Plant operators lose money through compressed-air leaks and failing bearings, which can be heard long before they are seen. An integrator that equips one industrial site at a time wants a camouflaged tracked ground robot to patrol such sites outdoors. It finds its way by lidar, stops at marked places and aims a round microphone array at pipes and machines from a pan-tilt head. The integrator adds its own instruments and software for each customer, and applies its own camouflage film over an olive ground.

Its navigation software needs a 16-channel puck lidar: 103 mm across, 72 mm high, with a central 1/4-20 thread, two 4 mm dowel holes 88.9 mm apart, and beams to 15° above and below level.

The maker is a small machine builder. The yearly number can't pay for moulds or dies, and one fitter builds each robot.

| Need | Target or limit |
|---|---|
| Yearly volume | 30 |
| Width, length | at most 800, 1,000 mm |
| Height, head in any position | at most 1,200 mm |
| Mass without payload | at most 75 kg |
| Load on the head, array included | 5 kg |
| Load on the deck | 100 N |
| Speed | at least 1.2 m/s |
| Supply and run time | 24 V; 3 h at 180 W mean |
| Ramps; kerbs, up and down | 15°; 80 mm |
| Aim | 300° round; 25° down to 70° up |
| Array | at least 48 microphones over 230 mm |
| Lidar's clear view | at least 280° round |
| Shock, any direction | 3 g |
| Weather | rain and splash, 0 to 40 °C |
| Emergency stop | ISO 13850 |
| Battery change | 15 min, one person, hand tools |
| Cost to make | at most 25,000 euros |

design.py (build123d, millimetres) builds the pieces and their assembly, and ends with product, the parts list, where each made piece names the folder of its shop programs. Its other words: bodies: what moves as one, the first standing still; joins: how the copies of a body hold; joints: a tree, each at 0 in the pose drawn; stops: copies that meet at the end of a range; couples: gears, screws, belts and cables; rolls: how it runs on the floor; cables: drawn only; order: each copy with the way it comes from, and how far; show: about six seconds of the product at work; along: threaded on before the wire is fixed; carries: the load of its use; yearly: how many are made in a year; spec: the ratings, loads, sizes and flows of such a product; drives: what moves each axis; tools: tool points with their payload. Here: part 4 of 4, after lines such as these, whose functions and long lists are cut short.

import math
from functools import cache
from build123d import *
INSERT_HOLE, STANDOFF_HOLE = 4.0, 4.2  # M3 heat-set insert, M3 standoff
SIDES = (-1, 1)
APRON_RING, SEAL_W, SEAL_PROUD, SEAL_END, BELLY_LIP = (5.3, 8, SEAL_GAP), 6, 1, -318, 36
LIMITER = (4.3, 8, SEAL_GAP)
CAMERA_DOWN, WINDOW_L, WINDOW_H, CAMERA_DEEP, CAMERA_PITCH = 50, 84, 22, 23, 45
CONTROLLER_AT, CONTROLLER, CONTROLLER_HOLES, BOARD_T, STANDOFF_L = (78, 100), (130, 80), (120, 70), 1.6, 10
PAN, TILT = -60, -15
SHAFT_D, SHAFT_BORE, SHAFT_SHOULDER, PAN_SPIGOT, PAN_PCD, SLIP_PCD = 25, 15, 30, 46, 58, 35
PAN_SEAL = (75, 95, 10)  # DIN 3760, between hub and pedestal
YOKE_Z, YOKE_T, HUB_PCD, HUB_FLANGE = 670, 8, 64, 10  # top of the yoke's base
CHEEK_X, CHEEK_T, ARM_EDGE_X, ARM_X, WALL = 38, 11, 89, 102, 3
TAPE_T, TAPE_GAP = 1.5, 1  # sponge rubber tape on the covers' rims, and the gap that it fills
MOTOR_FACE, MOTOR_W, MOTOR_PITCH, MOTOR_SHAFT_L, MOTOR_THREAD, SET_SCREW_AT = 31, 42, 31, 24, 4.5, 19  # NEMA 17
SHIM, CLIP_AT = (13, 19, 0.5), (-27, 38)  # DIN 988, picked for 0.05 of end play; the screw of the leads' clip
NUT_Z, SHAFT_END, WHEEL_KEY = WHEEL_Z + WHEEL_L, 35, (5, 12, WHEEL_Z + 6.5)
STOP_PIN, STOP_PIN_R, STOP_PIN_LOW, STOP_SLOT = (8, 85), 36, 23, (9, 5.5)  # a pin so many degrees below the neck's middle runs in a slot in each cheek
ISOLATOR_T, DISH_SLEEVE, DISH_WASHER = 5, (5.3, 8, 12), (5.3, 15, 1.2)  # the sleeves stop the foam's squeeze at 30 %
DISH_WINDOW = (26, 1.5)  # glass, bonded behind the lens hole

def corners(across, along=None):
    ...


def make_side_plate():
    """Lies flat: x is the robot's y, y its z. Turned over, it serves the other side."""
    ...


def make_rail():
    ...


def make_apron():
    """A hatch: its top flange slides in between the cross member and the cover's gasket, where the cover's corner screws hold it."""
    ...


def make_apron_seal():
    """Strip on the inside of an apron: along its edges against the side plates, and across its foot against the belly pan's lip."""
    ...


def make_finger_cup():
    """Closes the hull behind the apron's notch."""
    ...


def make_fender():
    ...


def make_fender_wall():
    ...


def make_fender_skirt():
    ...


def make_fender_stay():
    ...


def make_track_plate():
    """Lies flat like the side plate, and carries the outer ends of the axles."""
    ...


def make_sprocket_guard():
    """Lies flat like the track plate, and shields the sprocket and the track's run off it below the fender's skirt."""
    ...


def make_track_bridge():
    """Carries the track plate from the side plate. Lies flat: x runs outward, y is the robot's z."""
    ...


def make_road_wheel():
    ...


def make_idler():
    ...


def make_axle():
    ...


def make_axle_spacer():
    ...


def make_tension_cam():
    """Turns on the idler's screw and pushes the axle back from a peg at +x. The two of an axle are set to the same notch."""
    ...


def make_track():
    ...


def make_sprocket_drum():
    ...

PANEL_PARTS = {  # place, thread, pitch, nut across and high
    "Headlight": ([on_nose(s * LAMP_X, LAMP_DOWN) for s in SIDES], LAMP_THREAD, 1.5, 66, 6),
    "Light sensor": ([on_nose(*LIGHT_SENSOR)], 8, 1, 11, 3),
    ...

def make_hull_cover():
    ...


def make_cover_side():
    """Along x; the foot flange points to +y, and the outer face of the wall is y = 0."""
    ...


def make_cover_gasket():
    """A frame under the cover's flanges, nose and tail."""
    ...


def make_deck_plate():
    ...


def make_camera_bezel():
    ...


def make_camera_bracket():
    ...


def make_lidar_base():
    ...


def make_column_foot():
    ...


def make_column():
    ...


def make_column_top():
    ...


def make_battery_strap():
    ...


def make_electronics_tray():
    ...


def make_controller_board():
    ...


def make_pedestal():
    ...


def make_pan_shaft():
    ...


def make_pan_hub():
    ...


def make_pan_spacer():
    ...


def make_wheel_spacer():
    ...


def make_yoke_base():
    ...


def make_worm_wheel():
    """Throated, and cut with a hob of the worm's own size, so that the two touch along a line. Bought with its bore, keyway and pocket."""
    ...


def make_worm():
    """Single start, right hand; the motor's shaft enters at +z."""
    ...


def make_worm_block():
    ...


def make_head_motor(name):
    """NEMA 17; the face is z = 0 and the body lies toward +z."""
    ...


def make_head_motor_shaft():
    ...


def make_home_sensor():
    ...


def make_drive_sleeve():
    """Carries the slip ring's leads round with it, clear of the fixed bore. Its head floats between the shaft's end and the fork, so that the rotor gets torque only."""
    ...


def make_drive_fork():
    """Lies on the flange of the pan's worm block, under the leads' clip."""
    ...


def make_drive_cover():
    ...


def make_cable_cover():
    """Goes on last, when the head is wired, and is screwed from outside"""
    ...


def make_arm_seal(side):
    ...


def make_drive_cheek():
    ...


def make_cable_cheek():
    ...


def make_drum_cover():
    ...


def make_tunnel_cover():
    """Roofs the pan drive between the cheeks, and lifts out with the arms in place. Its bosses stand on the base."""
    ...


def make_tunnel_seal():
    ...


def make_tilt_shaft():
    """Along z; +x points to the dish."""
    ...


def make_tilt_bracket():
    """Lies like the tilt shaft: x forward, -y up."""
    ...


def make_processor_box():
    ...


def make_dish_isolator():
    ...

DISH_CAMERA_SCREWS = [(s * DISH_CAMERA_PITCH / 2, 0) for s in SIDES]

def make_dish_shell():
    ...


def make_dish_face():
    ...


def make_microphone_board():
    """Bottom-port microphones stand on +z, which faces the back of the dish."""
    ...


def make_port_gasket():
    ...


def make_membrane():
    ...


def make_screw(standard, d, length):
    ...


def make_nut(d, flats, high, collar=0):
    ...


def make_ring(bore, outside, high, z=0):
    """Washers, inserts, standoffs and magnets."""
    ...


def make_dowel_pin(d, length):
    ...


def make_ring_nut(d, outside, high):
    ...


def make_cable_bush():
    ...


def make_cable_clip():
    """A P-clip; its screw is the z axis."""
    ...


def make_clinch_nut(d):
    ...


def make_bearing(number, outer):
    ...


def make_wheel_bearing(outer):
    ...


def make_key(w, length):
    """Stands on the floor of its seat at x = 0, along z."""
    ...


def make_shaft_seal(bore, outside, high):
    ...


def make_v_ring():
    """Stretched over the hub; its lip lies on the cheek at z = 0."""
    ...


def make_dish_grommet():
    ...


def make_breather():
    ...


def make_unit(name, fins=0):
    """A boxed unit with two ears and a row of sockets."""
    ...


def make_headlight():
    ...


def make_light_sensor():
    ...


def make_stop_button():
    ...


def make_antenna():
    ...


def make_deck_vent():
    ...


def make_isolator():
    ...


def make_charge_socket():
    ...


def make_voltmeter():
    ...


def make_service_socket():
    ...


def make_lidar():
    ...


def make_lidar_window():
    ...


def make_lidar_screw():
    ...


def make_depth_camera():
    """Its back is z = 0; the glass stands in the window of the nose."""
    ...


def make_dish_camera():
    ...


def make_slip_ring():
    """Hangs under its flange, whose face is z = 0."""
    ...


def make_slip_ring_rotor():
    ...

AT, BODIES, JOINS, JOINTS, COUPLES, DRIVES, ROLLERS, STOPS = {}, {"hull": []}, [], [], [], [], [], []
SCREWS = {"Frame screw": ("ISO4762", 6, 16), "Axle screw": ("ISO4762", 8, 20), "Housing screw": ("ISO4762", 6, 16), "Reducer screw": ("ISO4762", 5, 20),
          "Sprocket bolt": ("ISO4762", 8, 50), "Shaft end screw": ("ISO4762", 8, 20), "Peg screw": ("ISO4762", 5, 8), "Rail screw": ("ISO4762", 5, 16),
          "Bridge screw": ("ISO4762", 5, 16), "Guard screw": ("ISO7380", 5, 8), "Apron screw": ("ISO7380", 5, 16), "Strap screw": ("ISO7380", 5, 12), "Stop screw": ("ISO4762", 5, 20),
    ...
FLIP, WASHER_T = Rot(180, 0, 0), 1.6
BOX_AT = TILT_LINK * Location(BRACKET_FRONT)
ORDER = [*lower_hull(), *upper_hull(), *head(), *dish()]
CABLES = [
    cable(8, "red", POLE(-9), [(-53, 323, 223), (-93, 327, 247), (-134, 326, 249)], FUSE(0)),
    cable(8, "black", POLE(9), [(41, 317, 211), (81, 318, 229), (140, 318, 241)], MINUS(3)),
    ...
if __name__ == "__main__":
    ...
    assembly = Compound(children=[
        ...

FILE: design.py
        *[at * make_sprocket_drum() for at in AT["Sprocket drum"]],  # Sprocket drum
        *[at * make_nut(8, 13, 6.8, 2.4) for at in AT["Sprocket nut"]],  # Sprocket nut
        *[at * make_ring(9, 28, 3) for at in AT["Shaft end washer"]],  # Shaft end washer
        *[at * make_track_bridge() for at in AT["Track bridge"]],  # Track bridge
        *[at * make_side_plate() for at in AT["Side plate"]],  # Side plate
        *[at * make_unit("Servo driver", fins=9) for at in AT["Servo driver"]],  # Servo driver
        *[at * make_tension_cam() for at in AT["Tension cam"]],  # Tension cam
        *[at * make_track() for at in AT["Track"]],  # Track
        *[at * make_idler() for at in AT["Idler"]],  # Idler
        *[at * make_axle() for at in AT["Axle"]],  # Axle
        *[at * make_wheel_bearing(outer=False) for at in AT["Wheel bearing inner ring"]],  # Wheel bearing inner ring
        *[at * make_wheel_bearing(outer=True) for at in AT["Wheel bearing outer ring"]],  # Wheel bearing outer ring
        *[at * make_axle_spacer() for at in AT["Axle spacer"]],  # Axle spacer
        *[at * make_road_wheel() for at in AT["Road wheel"]],  # Road wheel
        *[at * make_track_plate() for at in AT["Track plate"]],  # Track plate
        *[at * make_clinch_nut(5) for at in AT["Clinch nut"]],  # Clinch nut
        *[at * make_ring(8.4, 16, WASHER_T) for at in AT["Washer"]],  # Washer
        *[at * make_sprocket_guard() for at in AT["Sprocket guard"]],  # Sprocket guard
        *[at * make_battery_strap() for at in AT["Battery strap"]],  # Battery strap
        AT["Electronics tray"][0] * make_electronics_tray(),  # Electronics tray-1
        *[at * make_ring(3, STANDOFF_HOLE, STANDOFF_L) for at in AT["Standoff"]],  # Standoff
        AT["Controller board"][0] * make_controller_board(),  # Controller board-1
        AT["Computer"][0] * make_unit("Computer", fins=14),  # Computer-1
        AT["Network switch"][0] * make_unit("Network switch"),  # Network switch-1
        AT["Inertial unit"][0] * make_unit("Inertial unit"),  # Inertial unit-1
        AT["Injector"][0] * make_unit("Injector"),  # Injector-1
        *[at * make_apron() for at in AT["Apron"]],  # Apron
        *[at * make_finger_cup() for at in AT["Finger cup"]],  # Finger cup
        *[at * make_apron_seal() for at in AT["Apron seal"]],  # Apron seal
        *[at * make_ring(*APRON_RING) for at in AT["Apron ring"]],  # Apron ring
        *[at * make_clinch_nut(4) for at in AT["Apron nut"]],  # Apron nut
        *[at * make_fender() for at in AT["Fender"]],  # Fender
        *[at * make_fender_wall() for at in AT["Fender wall"]],  # Fender wall
        *[at * make_fender_skirt() for at in AT["Fender skirt"]],  # Fender skirt
        *[at * make_rail() for at in AT["Rail"]],  # Rail
        *[at * make_ring(5.3, 10, 1) for at in AT["Fender washer"]],  # Fender washer
        *[at * make_fender_stay() for at in AT["Fender stay"]],  # Fender stay
        AT["Hull cover"][0] * make_hull_cover(),  # Hull cover-1
        AT["Deck plate"][0] * make_deck_plate(),  # Deck plate-1
        *[at * make_cover_side() for at in AT["Cover side"]],  # Cover side
        AT["Column foot"][0] * make_column_foot(),  # Column foot-1
        AT["Column"][0] * make_column(),  # Column-1
        AT["Column top"][0] * make_column_top(),  # Column top-1
        *[at * make_headlight() for at in AT["Headlight"]],  # Headlight
        *[at * make_ring_nut(56, 66, 6) for at in AT["Ring nut M56"]],  # Ring nut M56
        AT["Light sensor"][0] * make_light_sensor(),  # Light sensor-1
        AT["Ring nut M8"][0] * make_ring_nut(8, 11, 3),  # Ring nut M8-1
        AT["Stop button"][0] * make_stop_button(),  # Stop button-1
        *[at * make_ring_nut(22, 29, 5) for at in AT["Ring nut M22"]],  # Ring nut M22
        *[at * make_antenna() for at in AT["Antenna"]],  # Antenna
        *[at * make_ring_nut(16, 22, 4) for at in AT["Ring nut M16"]],  # Ring nut M16
        AT["Deck vent"][0] * make_deck_vent(),  # Deck vent-1
        AT["Isolator"][0] * make_isolator(),  # Isolator-1
        AT["Charge socket"][0] * make_charge_socket(),  # Charge socket-1
        AT["Voltmeter"][0] * make_voltmeter(),  # Voltmeter-1
        AT["Lidar base"][0] * make_lidar_base(),  # Lidar base-1
        *[at * make_dowel_pin(4, 12) for at in AT["Dowel pin"]],  # Dowel pin
        AT["Lidar"][0] * make_lidar(),  # Lidar-1
        AT["Lidar window"][0] * make_lidar_window(),  # Lidar window-1
        AT["Lidar screw"][0] * make_lidar_screw(),  # Lidar screw-1
        AT["Camera bracket"][0] * make_camera_bracket(),  # Camera bracket-1
        AT["Depth camera"][0] * make_depth_camera(),  # Depth camera-1
        AT["Camera bezel"][0] * make_camera_bezel(),  # Camera bezel-1
        AT["Cable bush"][0] * make_cable_bush(),  # Cable bush-1
        AT["Cover gasket"][0] * make_cover_gasket(),  # Cover gasket-1
        *[at * make_ring(*LIMITER) for at in AT["Spacer ring"]],  # Spacer ring
        AT["Yoke base"][0] * make_yoke_base(),  # Yoke base-1
        AT["Pan shaft"][0] * make_pan_shaft(),  # Pan shaft-1
        AT["Pan hub"][0] * make_pan_hub(),  # Pan hub-1
        *[at * make_bearing("6905", outer=False) for at in AT["Head bearing inner ring"]],  # Head bearing inner ring
        *[at * make_bearing("6905", outer=True) for at in AT["Head bearing outer ring"]],  # Head bearing outer ring
        AT["Pan spacer"][0] * make_pan_spacer(),  # Pan spacer-1
        *[at * make_home_sensor() for at in AT["Home sensor"]],  # Home sensor
        *[at * make_key(*WHEEL_KEY[:2]) for at in AT["Wheel key"]],  # Wheel key
        *[at * make_worm_wheel() for at in AT["Worm wheel"]],  # Worm wheel
        *[at * make_ring(0, 6, 3) for at in AT["Home magnet"]],  # Home magnet
        *[at * make_worm() for at in AT["Worm"]],  # Worm
        *[at * make_bearing("698", outer=False) for at in AT["Worm end bearing inner ring"]],  # Worm end bearing inner ring
        *[at * make_bearing("698", outer=True) for at in AT["Worm end bearing outer ring"]],  # Worm end bearing outer ring
        *[at * make_bearing("6900", outer=False) for at in AT["Worm bearing inner ring"]],  # Worm bearing inner ring
        *[at * make_bearing("6900", outer=True) for at in AT["Worm bearing outer ring"]],  # Worm bearing outer ring
        AT["Pan motor"][0] * make_head_motor("Pan motor"),  # Pan motor-1
        AT["Pan motor shaft"][0] * make_head_motor_shaft(),  # Pan motor shaft-1
        AT["Tilt motor"][0] * make_head_motor("Tilt motor"),  # Tilt motor-1
        AT["Tilt motor shaft"][0] * make_head_motor_shaft(),  # Tilt motor shaft-1
        *[at * make_worm_block() for at in AT["Worm block"]],  # Worm block
        *[at * make_ring(*SHIM) for at in AT["Shim"]],  # Shim
        *[at * make_wheel_spacer() for at in AT["Wheel spacer"]],  # Wheel spacer
        *[at * make_ring_nut(SHAFT_D, 38, 7) for at in AT["Lock nut"]],  # Lock nut
        AT["Cable clip"][0] * make_cable_clip(),  # Cable clip-1
        AT["Tilt shaft"][0] * make_tilt_shaft(),  # Tilt shaft-1
        AT["Drive cheek"][0] * make_drive_cheek(),  # Drive cheek-1
        AT["Cable cheek"][0] * make_cable_cheek(),  # Cable cheek-1
        AT["Shaft bush"][0] * make_ring(9, 12, 6),  # Shaft bush-1
        AT["Tilt bracket"][0] * make_tilt_bracket(),  # Tilt bracket-1
        AT["Stop pin"][0] * make_dowel_pin(*STOP_PIN),  # Stop pin-1
        *[at * make_v_ring() for at in AT["V-ring"]],  # V-ring
        AT["Breather"][0] * make_breather(),  # Breather-1
        AT["Drive cover"][0] * make_drive_cover(),  # Drive cover-1
        AT["Drive cover seal"][0] * make_arm_seal(1),  # Drive cover seal-1
        *[at * make_ring(3, INSERT_HOLE, 4, -4) for at in AT["Insert"]],  # Insert
        AT["Head controller"][0] * make_unit("Head controller"),  # Head controller-1
        AT["Cable cover"][0] * make_cable_cover(),  # Cable cover-1
        AT["Cable cover seal"][0] * make_arm_seal(-1),  # Cable cover seal-1
        AT["Tunnel cover"][0] * make_tunnel_cover(),  # Tunnel cover-1
        AT["Tunnel seal"][0] * make_tunnel_seal(),  # Tunnel seal-1
        AT["Drum cover"][0] * make_drum_cover(),  # Drum cover-1
        AT["Pedestal"][0] * make_pedestal(),  # Pedestal-1
        AT["Pan seal"][0] * make_shaft_seal(*PAN_SEAL),  # Pan seal-1
        AT["Slip ring"][0] * make_slip_ring(),  # Slip ring-1
        AT["Slip ring rotor"][0] * make_slip_ring_rotor(),  # Slip ring rotor-1
        AT["Drive sleeve"][0] * make_drive_sleeve(),  # Drive sleeve-1
        AT["Drive fork"][0] * make_drive_fork(),  # Drive fork-1
        AT["Processor box"][0] * make_processor_box(),  # Processor box-1
        AT["Service socket"][0] * make_service_socket(),  # Service socket-1
        AT["Processor"][0] * make_unit("Processor"),  # Processor-1
        AT["Dish shell"][0] * make_dish_shell(),  # Dish shell-1
        AT["Port gasket"][0] * make_port_gasket(),  # Port gasket-1
        AT["Acoustic membrane"][0] * make_membrane(),  # Acoustic membrane-1
        AT["Microphone board"][0] * make_microphone_board(),  # Microphone board-1
        AT["Dish camera"][0] * make_dish_camera(),  # Dish camera-1
        AT["Dish isolator"][0] * make_dish_isolator(),  # Dish isolator-1
        *[at * make_dish_grommet() for at in AT["Dish grommet"]],  # Dish grommet
        *[at * make_ring(*DISH_SLEEVE) for at in AT["Dish sleeve"]],  # Dish sleeve
        *[at * make_ring(*DISH_WASHER) for at in AT["Dish washer"]],  # Dish washer
        AT["Dish face"][0] * make_dish_face(),  # Dish face-1
        AT["Dish window"][0] * make_ring(0, *DISH_WINDOW),  # Dish window-1
        *[at * make_screw(*SCREWS["Skin screw"]) for at in AT["Skin screw"]],  # Skin screw
        *[at * make_screw(*SCREWS["Unit screw"]) for at in AT["Unit screw"]],  # Unit screw
        *[at * make_screw(*SCREWS["Reducer screw"]) for at in AT["Reducer screw"]],  # Reducer screw
        *[at * make_screw(*SCREWS["Sprocket bolt"]) for at in AT["Sprocket bolt"]],  # Sprocket bolt
        *[at * make_screw(*SCREWS["Housing screw"]) for at in AT["Housing screw"]],  # Housing screw
        *[at * make_screw(*SCREWS["Shaft end screw"]) for at in AT["Shaft end screw"]],  # Shaft end screw
        *[at * make_screw(*SCREWS["Bridge screw"]) for at in AT["Bridge screw"]],  # Bridge screw
        *[at * make_screw(*SCREWS["Axle screw"]) for at in AT["Axle screw"]],  # Axle screw
        *[at * make_screw(*SCREWS["Guard screw"]) for at in AT["Guard screw"]],  # Guard screw
        *[at * make_screw(*SCREWS["Frame screw"]) for at in AT["Frame screw"]],  # Frame screw
        *[at * make_screw(*SCREWS["Board screw"]) for at in AT["Board screw"]],  # Board screw
        *[at * make_screw(*SCREWS["Fender screw"]) for at in AT["Fender screw"]],  # Fender screw
        *[at * make_screw(*SCREWS["Stay screw"]) for at in AT["Stay screw"]],  # Stay screw
        *[at * make_screw(*SCREWS["Column bolt"]) for at in AT["Column bolt"]],  # Column bolt
        *[at * make_screw(*SCREWS["Lidar base screw"]) for at in AT["Lidar base screw"]],  # Lidar base screw
        *[at * make_screw(*SCREWS["Cover screw"]) for at in AT["Cover screw"]],  # Cover screw
        *[at * make_screw(*SCREWS["Sensor screw"]) for at in AT["Sensor screw"]],  # Sensor screw
        *[at * make_screw(*SCREWS["Hub screw"]) for at in AT["Hub screw"]],  # Hub screw
        *[at * make_screw(*SCREWS["Worm set screw"]) for at in AT["Worm set screw"]],  # Worm set screw
        *[at * make_screw(*SCREWS["Motor screw"]) for at in AT["Motor screw"]],  # Motor screw
        *[at * make_screw(*SCREWS["Block screw"]) for at in AT["Block screw"]],  # Block screw
        AT["Bracket set screw"][0] * make_screw(*SCREWS["Bracket set screw"]),  # Bracket set screw-1
        *[at * make_screw(*SCREWS["Arm screw"]) for at in AT["Arm screw"]],  # Arm screw
        *[at * make_screw(*SCREWS["Cheek screw"]) for at in AT["Cheek screw"]],  # Cheek screw
        *[at * make_screw(*SCREWS["Drum screw"]) for at in AT["Drum screw"]],  # Drum screw
        *[at * make_screw(*SCREWS["Pedestal screw"]) for at in AT["Pedestal screw"]],  # Pedestal screw
        *[at * make_screw(*SCREWS["Box screw"]) for at in AT["Box screw"]],  # Box screw
        *[at * make_screw(*SCREWS["Dish screw"]) for at in AT["Dish screw"]],  # Dish screw
        *[at * make_screw(*SCREWS["Rim screw"]) for at in AT["Rim screw"]],  # Rim screw
        *[at * make_screw(*SCREWS["Peg screw"]) for at in AT["Peg screw"]],  # Peg screw
        *[at * make_screw(*SCREWS["Rail screw"]) for at in AT["Rail screw"]],  # Rail screw
        *[at * make_screw(*SCREWS["Apron screw"]) for at in AT["Apron screw"]],  # Apron screw
        *[at * make_screw(*SCREWS["Strap screw"]) for at in AT["Strap screw"]],  # Strap screw
        *[at * make_screw(*SCREWS["Stop screw"]) for at in AT["Stop screw"]],  # Stop screw
        *[at * make_screw(*SCREWS["Slip ring screw"]) for at in AT["Slip ring screw"]],  # Slip ring screw
        *[at * make_screw(*SCREWS["Cable cover screw"]) for at in AT["Cable cover screw"]],  # Cable cover screw
        *[at * make_screw(*SCREWS["Fork screw"]) for at in AT["Fork screw"]],  # Fork screw
    ])

# ================================================================ the product
AL, AL_SHEET, STAINLESS = "aluminium 6061-T6", "aluminium 5052-H32", "stainless steel 303"
OLIVE, OLIVE_PLASTIC = "#8b8748 paint", "#8b8748 plastic"
MADE = {"Side plate": (AL_SHEET, "#3b3d2a paint"), "Cross member": (AL, "aluminium"), "Rail": (AL, "aluminium"), "Belly pan": (AL_SHEET, OLIVE), "Apron": (AL_SHEET, OLIVE),
        "Finger cup": ("ASA", "#6b5040 plastic"), "Fender": (AL_SHEET, OLIVE), "Fender wall": (AL_SHEET, OLIVE), "Fender skirt": (AL_SHEET, OLIVE), "Fender stay": (AL, "aluminium"), "Track plate": (AL_SHEET, "#3b3d2a paint"),
        "Road wheel": ("acetal (POM)", "#2b2b2b plastic"), "Idler": ("acetal (POM)", "#dcdcd8 plastic"), "Axle": ("aluminium 7075-T6", "aluminium"), "Axle spacer": (AL, "aluminium"),
        "Sprocket guard": (AL_SHEET, "#3b3d2a paint"), "Track bridge": (AL_SHEET, "aluminium"), "Tension cam": ("stainless steel 304", "stainless steel"), "Sprocket": (AL, "aluminium"), "Sprocket drum": (AL, "aluminium"), "Bearing housing": (AL, "aluminium"),
        "Sprocket shaft": ("alloy steel 42CrMo4", "blackened steel"), "Bearing spacer": (STAINLESS, "stainless steel"), "Seal sleeve": (STAINLESS, "stainless steel"),
        "Hull cover": (AL_SHEET, OLIVE), "Cover side": (AL_SHEET, OLIVE), "Cover gasket": ("foam", "black foam"), "Deck plate": (AL_SHEET, OLIVE), "Camera bracket": (AL_SHEET, "aluminium"), "Lidar base": (AL, OLIVE),
        "Column foot": (AL_SHEET, OLIVE), "Column": (AL, OLIVE), "Column top": (AL_SHEET, OLIVE), "Battery strap": (AL_SHEET, "aluminium"), "Battery stop": (AL, "aluminium"),
        "Battery shelf": (AL_SHEET, "aluminium"), "Camera bezel": (AL_SHEET, "aluminium"), "Battery pad": ("foam", "black foam"),
        "Electronics tray": (AL_SHEET, "aluminium"), "Controller board": ("FR4", "green plastic"), "Pedestal": (AL, OLIVE), "Pan shaft": (STAINLESS, "stainless steel"), "Pan hub": (AL, "aluminium"),
        "Pan spacer": (STAINLESS, "stainless steel"), "Wheel spacer": (STAINLESS, "stainless steel"), "Yoke base": (AL, OLIVE),
        "Worm": ("alloy steel 42CrMo4", "blackened steel"), "Worm block": (AL, "aluminium"), "Drive cover": ("ASA", OLIVE_PLASTIC), "Cable cover": ("ASA", OLIVE_PLASTIC),
        "Drive cheek": (AL, OLIVE), "Cable cheek": (AL, OLIVE), "Drum cover": ("ASA", OLIVE_PLASTIC), "Tunnel cover": ("ASA", OLIVE_PLASTIC),
        "Drive sleeve": ("acetal (POM)", "#dcdcd8 plastic"), "Drive fork": (AL_SHEET, "aluminium"),
        "Tilt shaft": (STAINLESS, "stainless steel"), "Tilt bracket": (AL, OLIVE),
        "Processor box": (AL, OLIVE), "Dish isolator": ("foam", "black foam"), "Dish shell": ("ABS", OLIVE), "Dish face": (AL_SHEET, OLIVE),
        "Microphone board": ("FR4", "green plastic"), "Port gasket": ("foam", "black foam"), "Acoustic membrane": ("fabric", "black fabric")}


def thread(male, d, pitch, z0, z1, x=0, y=0):
    return {"male": male, "d": d, "pitch": pitch, "from": [x, y, z0], "to": [x, y, z1]}


def bought(name, finish, material, grams, *threads, **more):
    return {"bought": name, "finish": finish, "material": material, "grams": grams, **({"threads": list(threads)} if threads else {}), **more}


def panel(piece, name, finish, grams):
    _, d, pitch, *_ = PANEL_PARTS[piece]
    return {piece: bought(name, finish, "PC", grams, thread(True, d, pitch, 0, -12))}


GEARMOTOR = "brushless servo gearmotor 24 V 400 W, 23 N m at 150 rpm, with 1024-line encoder, Hall sensors, 0.6 N m spring brake with hand release, and right-angle planetary reducer 20:1"
PAN_MOTOR, TILT_MOTOR = "closed-loop stepper motor NEMA 17 24 V 0.5 N m with encoder", "closed-loop stepper motor NEMA 17 24 V 1 N m with spring brake and encoder"
MOTOR_THREADS = [thread(False, 3, 0.5, 0, MOTOR_THREAD + 0.5, *spot) for spot in corners(MOTOR_PITCH)]
TAPE = f"self-adhesive EPDM sponge tape {WALL} x {TAPE_T}"
SLIP_RING, LIDAR = "capsule slip ring 22 mm, 4 x 5 A and Ethernet with PoE, rotor stub 8 with two flats", "16-channel puck lidar 12 V 8 W, 360 degrees"
PIECES = {
    **{name: {"folder": name.lower().replace(" ", "_"), "material": material, "finish": finish} for name, (material, finish) in MADE.items()},
    **{name: {"bought": f"{standard} M{d}x{length}"} for name, (standard, d, length) in SCREWS.items()},
    **{f"{name} {part} ring": {"bought": f"BEARING {number}"} for name, number in (("Sprocket bearing", 6204), ("Worm end bearing", 698), ("Worm bearing", 6900))
       for part in ("inner", "outer")},
    **{f"Head bearing {part} ring": bought("ball bearing 6905-2RS 25 x 42 x 9", "steel", "bearing steel 100Cr6", grams) for part, grams in (("inner", 15), ("outer", 27))},
    **{f"Wheel bearing {part} ring": bought("sealed ball bearing EC-6002-2RS 15 x 32 x 9, expansion-compensating", "steel", "bearing steel 100Cr6", grams) for part, grams in (("inner", 11), ("outer", 19))},
    **{f"Ring nut M{d}": bought(f"panel ring nut M{d} x {pitch}", "black plastic", "PA6", round((outside ** 2 - d ** 2) * high * 0.0009, 1), thread(False, d, pitch, 0, high)) for _, d, pitch, outside, high in PANEL_PARTS.values()},
    "Sprocket nut": {"bought": "ISO7040 M8"}, "Apron nut": {"bought": "CLINCH M4"}, "Stop pin": {"bought": "ISO2338 8x85"}, "Washer": {"bought": "ISO7089 M8"}, "Clinch nut": {"bought": "CLINCH M5"},
    "Standoff": {"bought": "STANDOFF M3x10"}, "Insert": {"bought": "INSERT M3x4"}, "Dowel pin": {"bought": "ISO2338 4x12"}, "Home magnet": {"bought": "MAGNET 6x3"},
    "Fender washer": {"bought": "ISO7089 M5"}, "Dish washer": bought("large washer ISO 7093 5.3 x 15 x 1.2", "stainless steel", "stainless steel 304", 1.5),
    "Dish sleeve": bought("spacer sleeve 5.3 x 8 x 12", "stainless steel", STAINLESS, 2.7), "Spacer ring": bought("spacer ring 4.3 x 8 x 2", "stainless steel", STAINLESS, 0.6),
    "Apron ring": bought("spacer ring 5.3 x 8 x 2", "stainless steel", STAINLESS, 0.4), "Apron seal": bought("self-adhesive EPDM sponge strip, 3 thick", "black foam", "foam", 4),
    "Drive cover seal": bought(TAPE, "black foam", "foam", 0.6), "Cable cover seal": bought(TAPE, "black foam", "foam", 0.6), "Tunnel seal": bought(TAPE, "black foam", "foam", 0.5),
    "Pan seal": bought("radial shaft seal 75 x 95 x 10 NBR", "black rubber", "rubber NBR", 40), "V-ring": bought("V-ring seal VA-45 NBR", "black rubber", "rubber NBR", 5),
    "Dish grommet": bought("vibration grommet with flange, 8 x 11 x 16", "black rubber", "silicone", 1), "Dish window": bought("glass window 26 x 1.5", "clear", "glass", 2),
    "Breather": bought("pressure vent plug M12 with membrane", "black plastic", "PA6", 3, thread(True, 12, 1, 0, -10)),
    "Worm wheel": bought("throated bronze worm wheel, module 1, 60 teeth, for a single-start 16 mm worm; finish-bored 25 H7 with keyway", "bronze", "phosphor bronze", 210),
    "Shim": bought("shim ring DIN 988 13 x 19 x 0.5", "steel", "spring steel", 0.6), "Cable clip": bought("nylon P-clip cable clamp for 8 mm, M3", "black plastic", "PA6", 0.5),
    "Shaft bush": bought("push-in cable bush (grommet) for a 12 mm hole", "black plastic", "PA6", 0.3),
    "Cable bush": bought("push-in cable bush (grommet) for a 16 mm hole", "black plastic", "PA6", 1),
    "Shaft end washer": bought("washer DIN 440 9 x 28 x 3", "stainless steel", "stainless steel 304", 13),
    "Lock nut": bought("bearing lock nut KM5 M25 x 1.5, self-locking", "steel", "steel C45", 28, thread(False, 25, 1.5, 0, 7)),
    "Circlip": bought("circlip DIN 472 47 x 1.75", "blackened steel", "spring steel", 7, flexible=True),
    "Shaft seal": bought("radial shaft seal 25 x 47 x 7 NBR", "black rubber", "rubber NBR", 12),
    "Coupling key": bought("parallel key DIN 6885 A 5 x 5 x 20", "steel", "steel C45", 4), "Sprocket key": bought("parallel key DIN 6885 A 6 x 6 x 20", "steel", "steel C45", 6),
    "Wheel key": bought("parallel key DIN 6885 A 5 x 5 x 12", "steel", "steel C45", 2),
    "Coupling": bought("jaw coupling 40 x 56 with clamp hubs, bores 14 with keyways, 50 N m peak", "aluminium", AL, 150),
    "Track": bought("endless rubber track 150 x 40 x 48 links with cords and drive lugs", "#45443c rubber", "rubber NR", 3820),
    "Gearmotor": bought(GEARMOTOR, "#2e3033 paint", AL, 3100), "Gearmotor output": bought(GEARMOTOR, "steel", "steel C45", 80),
    "Pan motor": bought(PAN_MOTOR, "#2e3033 paint", AL, 340, *MOTOR_THREADS), "Pan motor shaft": bought(PAN_MOTOR, "steel", "steel C45", 8),
    "Tilt motor": bought(TILT_MOTOR, "#2e3033 paint", AL, 680, *MOTOR_THREADS), "Tilt motor shaft": bought(TILT_MOTOR, "steel", "steel C45", 8),
    "Slip ring": bought(SLIP_RING, "black plastic", "PA6", 35), "Slip ring rotor": bought(SLIP_RING, "black plastic", "PA6", 8),
    "Home sensor": bought("Hall home sensor 5 V", "black plastic", "PA6", 5),
    "Battery": bought("LiFePO4 battery pack 25.6 V 30 Ah 768 Wh with protection board (BMS, 80 A) and thermistor", "#24282c plastic", "ABS V0", 7000),
    "Servo driver": bought("brushless servo driver 24 V, 25 A rated, 50 A peak, with safe torque off, brake output and RS-485", "#2e3033 paint", AL, 330),
    "Contactor": bought("DC contactor 100 A, coil 24 V 4 W", "black plastic", "PA6-GF30 V0", 300),
    "Fuse holder": bought("fuse box with 60 A main fuse, 15 A charge fuse, 10 A, 7.5 A and 2 A branch fuses and their minus terminals", "black plastic", "PA6-GF30 V0", 120),
    "Minus bar": bought("covered bus bar 100 A with four studs", "black plastic", "PA6-GF30 V0", 70),
    "Converter": bought("DC-DC converter 24 V to 12 V 120 W", "aluminium", AL, 170),
    "Computer": bought("fanless computer 12 V 40 W", "#2e3033 paint", AL, 950), "Network switch": bought("Ethernet switch with Wi-Fi router 12 V 6 W", "#55595e paint", AL, 240),
    "Injector": bought("PoE injector IEEE 802.3af 15 W, 24 V supply", "#55595e paint", AL, 80),
    "Inertial unit": bought("inertial measurement unit 5 V USB", "#c86a1e paint", AL, 35),
    "Head controller": bought("two-axis closed-loop stepper controller 24 V 2 x 2.5 A with encoder and home inputs, brake output, RS-485", "#2e3033 paint", AL, 70),
    "Processor": bought("beamforming processor module 10 W, powered over Ethernet (IEEE 802.3af), with USB and 3.3 V output", "#2e3033 paint", AL, 90),
    "Lidar": bought(LIDAR, OLIVE_PLASTIC, AL, 790, thread(False, 6.35, 1.27, 0, 8)), "Lidar window": bought(LIDAR, "#14403c plastic", "PC", 40),
    "Lidar screw": bought("socket cap screw 1/4-20 UNC x 1/2", "stainless steel", "stainless steel 304", 6, thread(True, 6.35, 1.27, 0, -12.7)),
    "Depth camera": bought("stereo depth camera 90 x 25 x 25, USB 5 V", "#151515 plastic", AL, 72, *(thread(False, 3, 0.5, 0, 5, s * CAMERA_PITCH / 2) for s in SIDES)),

    "Dish camera": bought("camera module 28 x 28 with M12 lens, USB 5 V", "black plastic", "ABS", 15, *(thread(False, 3, 0.5, 0, 6, *spot) for spot in DISH_CAMERA_SCREWS)),
    "Service socket": bought("M12 panel socket with cap, Ethernet", "#2a2a2a plastic", "PA6", 12, thread(True, 12, 1, 0, -8)),
    **panel("Headlight", "round LED headlight 65 mm 24 V 5 W", "#ffffff plastic", 70), **panel("Light sensor", "ambient light sensor M8 5 V", "#3a3630 plastic", 5),
    **panel("Stop button", "emergency stop button 22 mm, latching, 2 NC", "#d8281e plastic", 45), **panel("Antenna", "fibreglass rod antenna 2.4 and 5 GHz, N bulkhead", OLIVE, 140),
    **panel("Deck vent", "pressure vent plug M22 with membrane", "#8b8748 plastic", 12), **panel("Isolator", "battery isolator switch 100 A", "#c0281e plastic", 90),
    **panel("Charge socket", "charge socket 2-pole 15 A with cap", "black plastic", 25), **panel("Voltmeter", "panel voltmeter 22 mm 24 V", "black plastic", 20)}
for name, face in (("Pan shaft", YOKE_Z), ("Tilt shaft", CHEEK_X + CHEEK_T)):
    PIECES[name]["threads"] = [thread(True, SHAFT_D, 1.5, face + NUT_Z + 0.5, face + SHAFT_END)]

product = {
    "name": "Tracked acoustic inspection robot",
    "yearly": 30,
    "pieces": PIECES,
    "bodies": BODIES,
    "joins": JOINS,
    "joints": JOINTS,
    "stops": STOPS,
    "couples": COUPLES,
    "drives": DRIVES,
    "rolls": {"along": [0, -1, 0], "wheels": ROLLERS},
    "tools": [{"on": "Tilt bracket-1", "at": list(BOX_AT.position), "payload_kg": 5}],
    "carries": [{"on": ["Hull cover-1"], "newtons": 100}],
    "cables": CABLES,
    "order": ORDER,
    "show": [{"move": {"roll": 400}, "seconds": 1.5}, {"light": True, "seconds": 0.3}, {"move": {"pan": -PAN, "tilt": 60}, "seconds": 1.5}, {"move": {"pan": 190, "tilt": 15}, "seconds": 1.7},
             {"move": {"pan": 0, "tilt": 0, "roll": 0}, "seconds": 2}],
    "spec": {"size": [700, 874, 950], "grams": 60000,
             "volts": 24, "watts": 180, "run_hours": 3, "use": "vehicle, outdoor"},
}
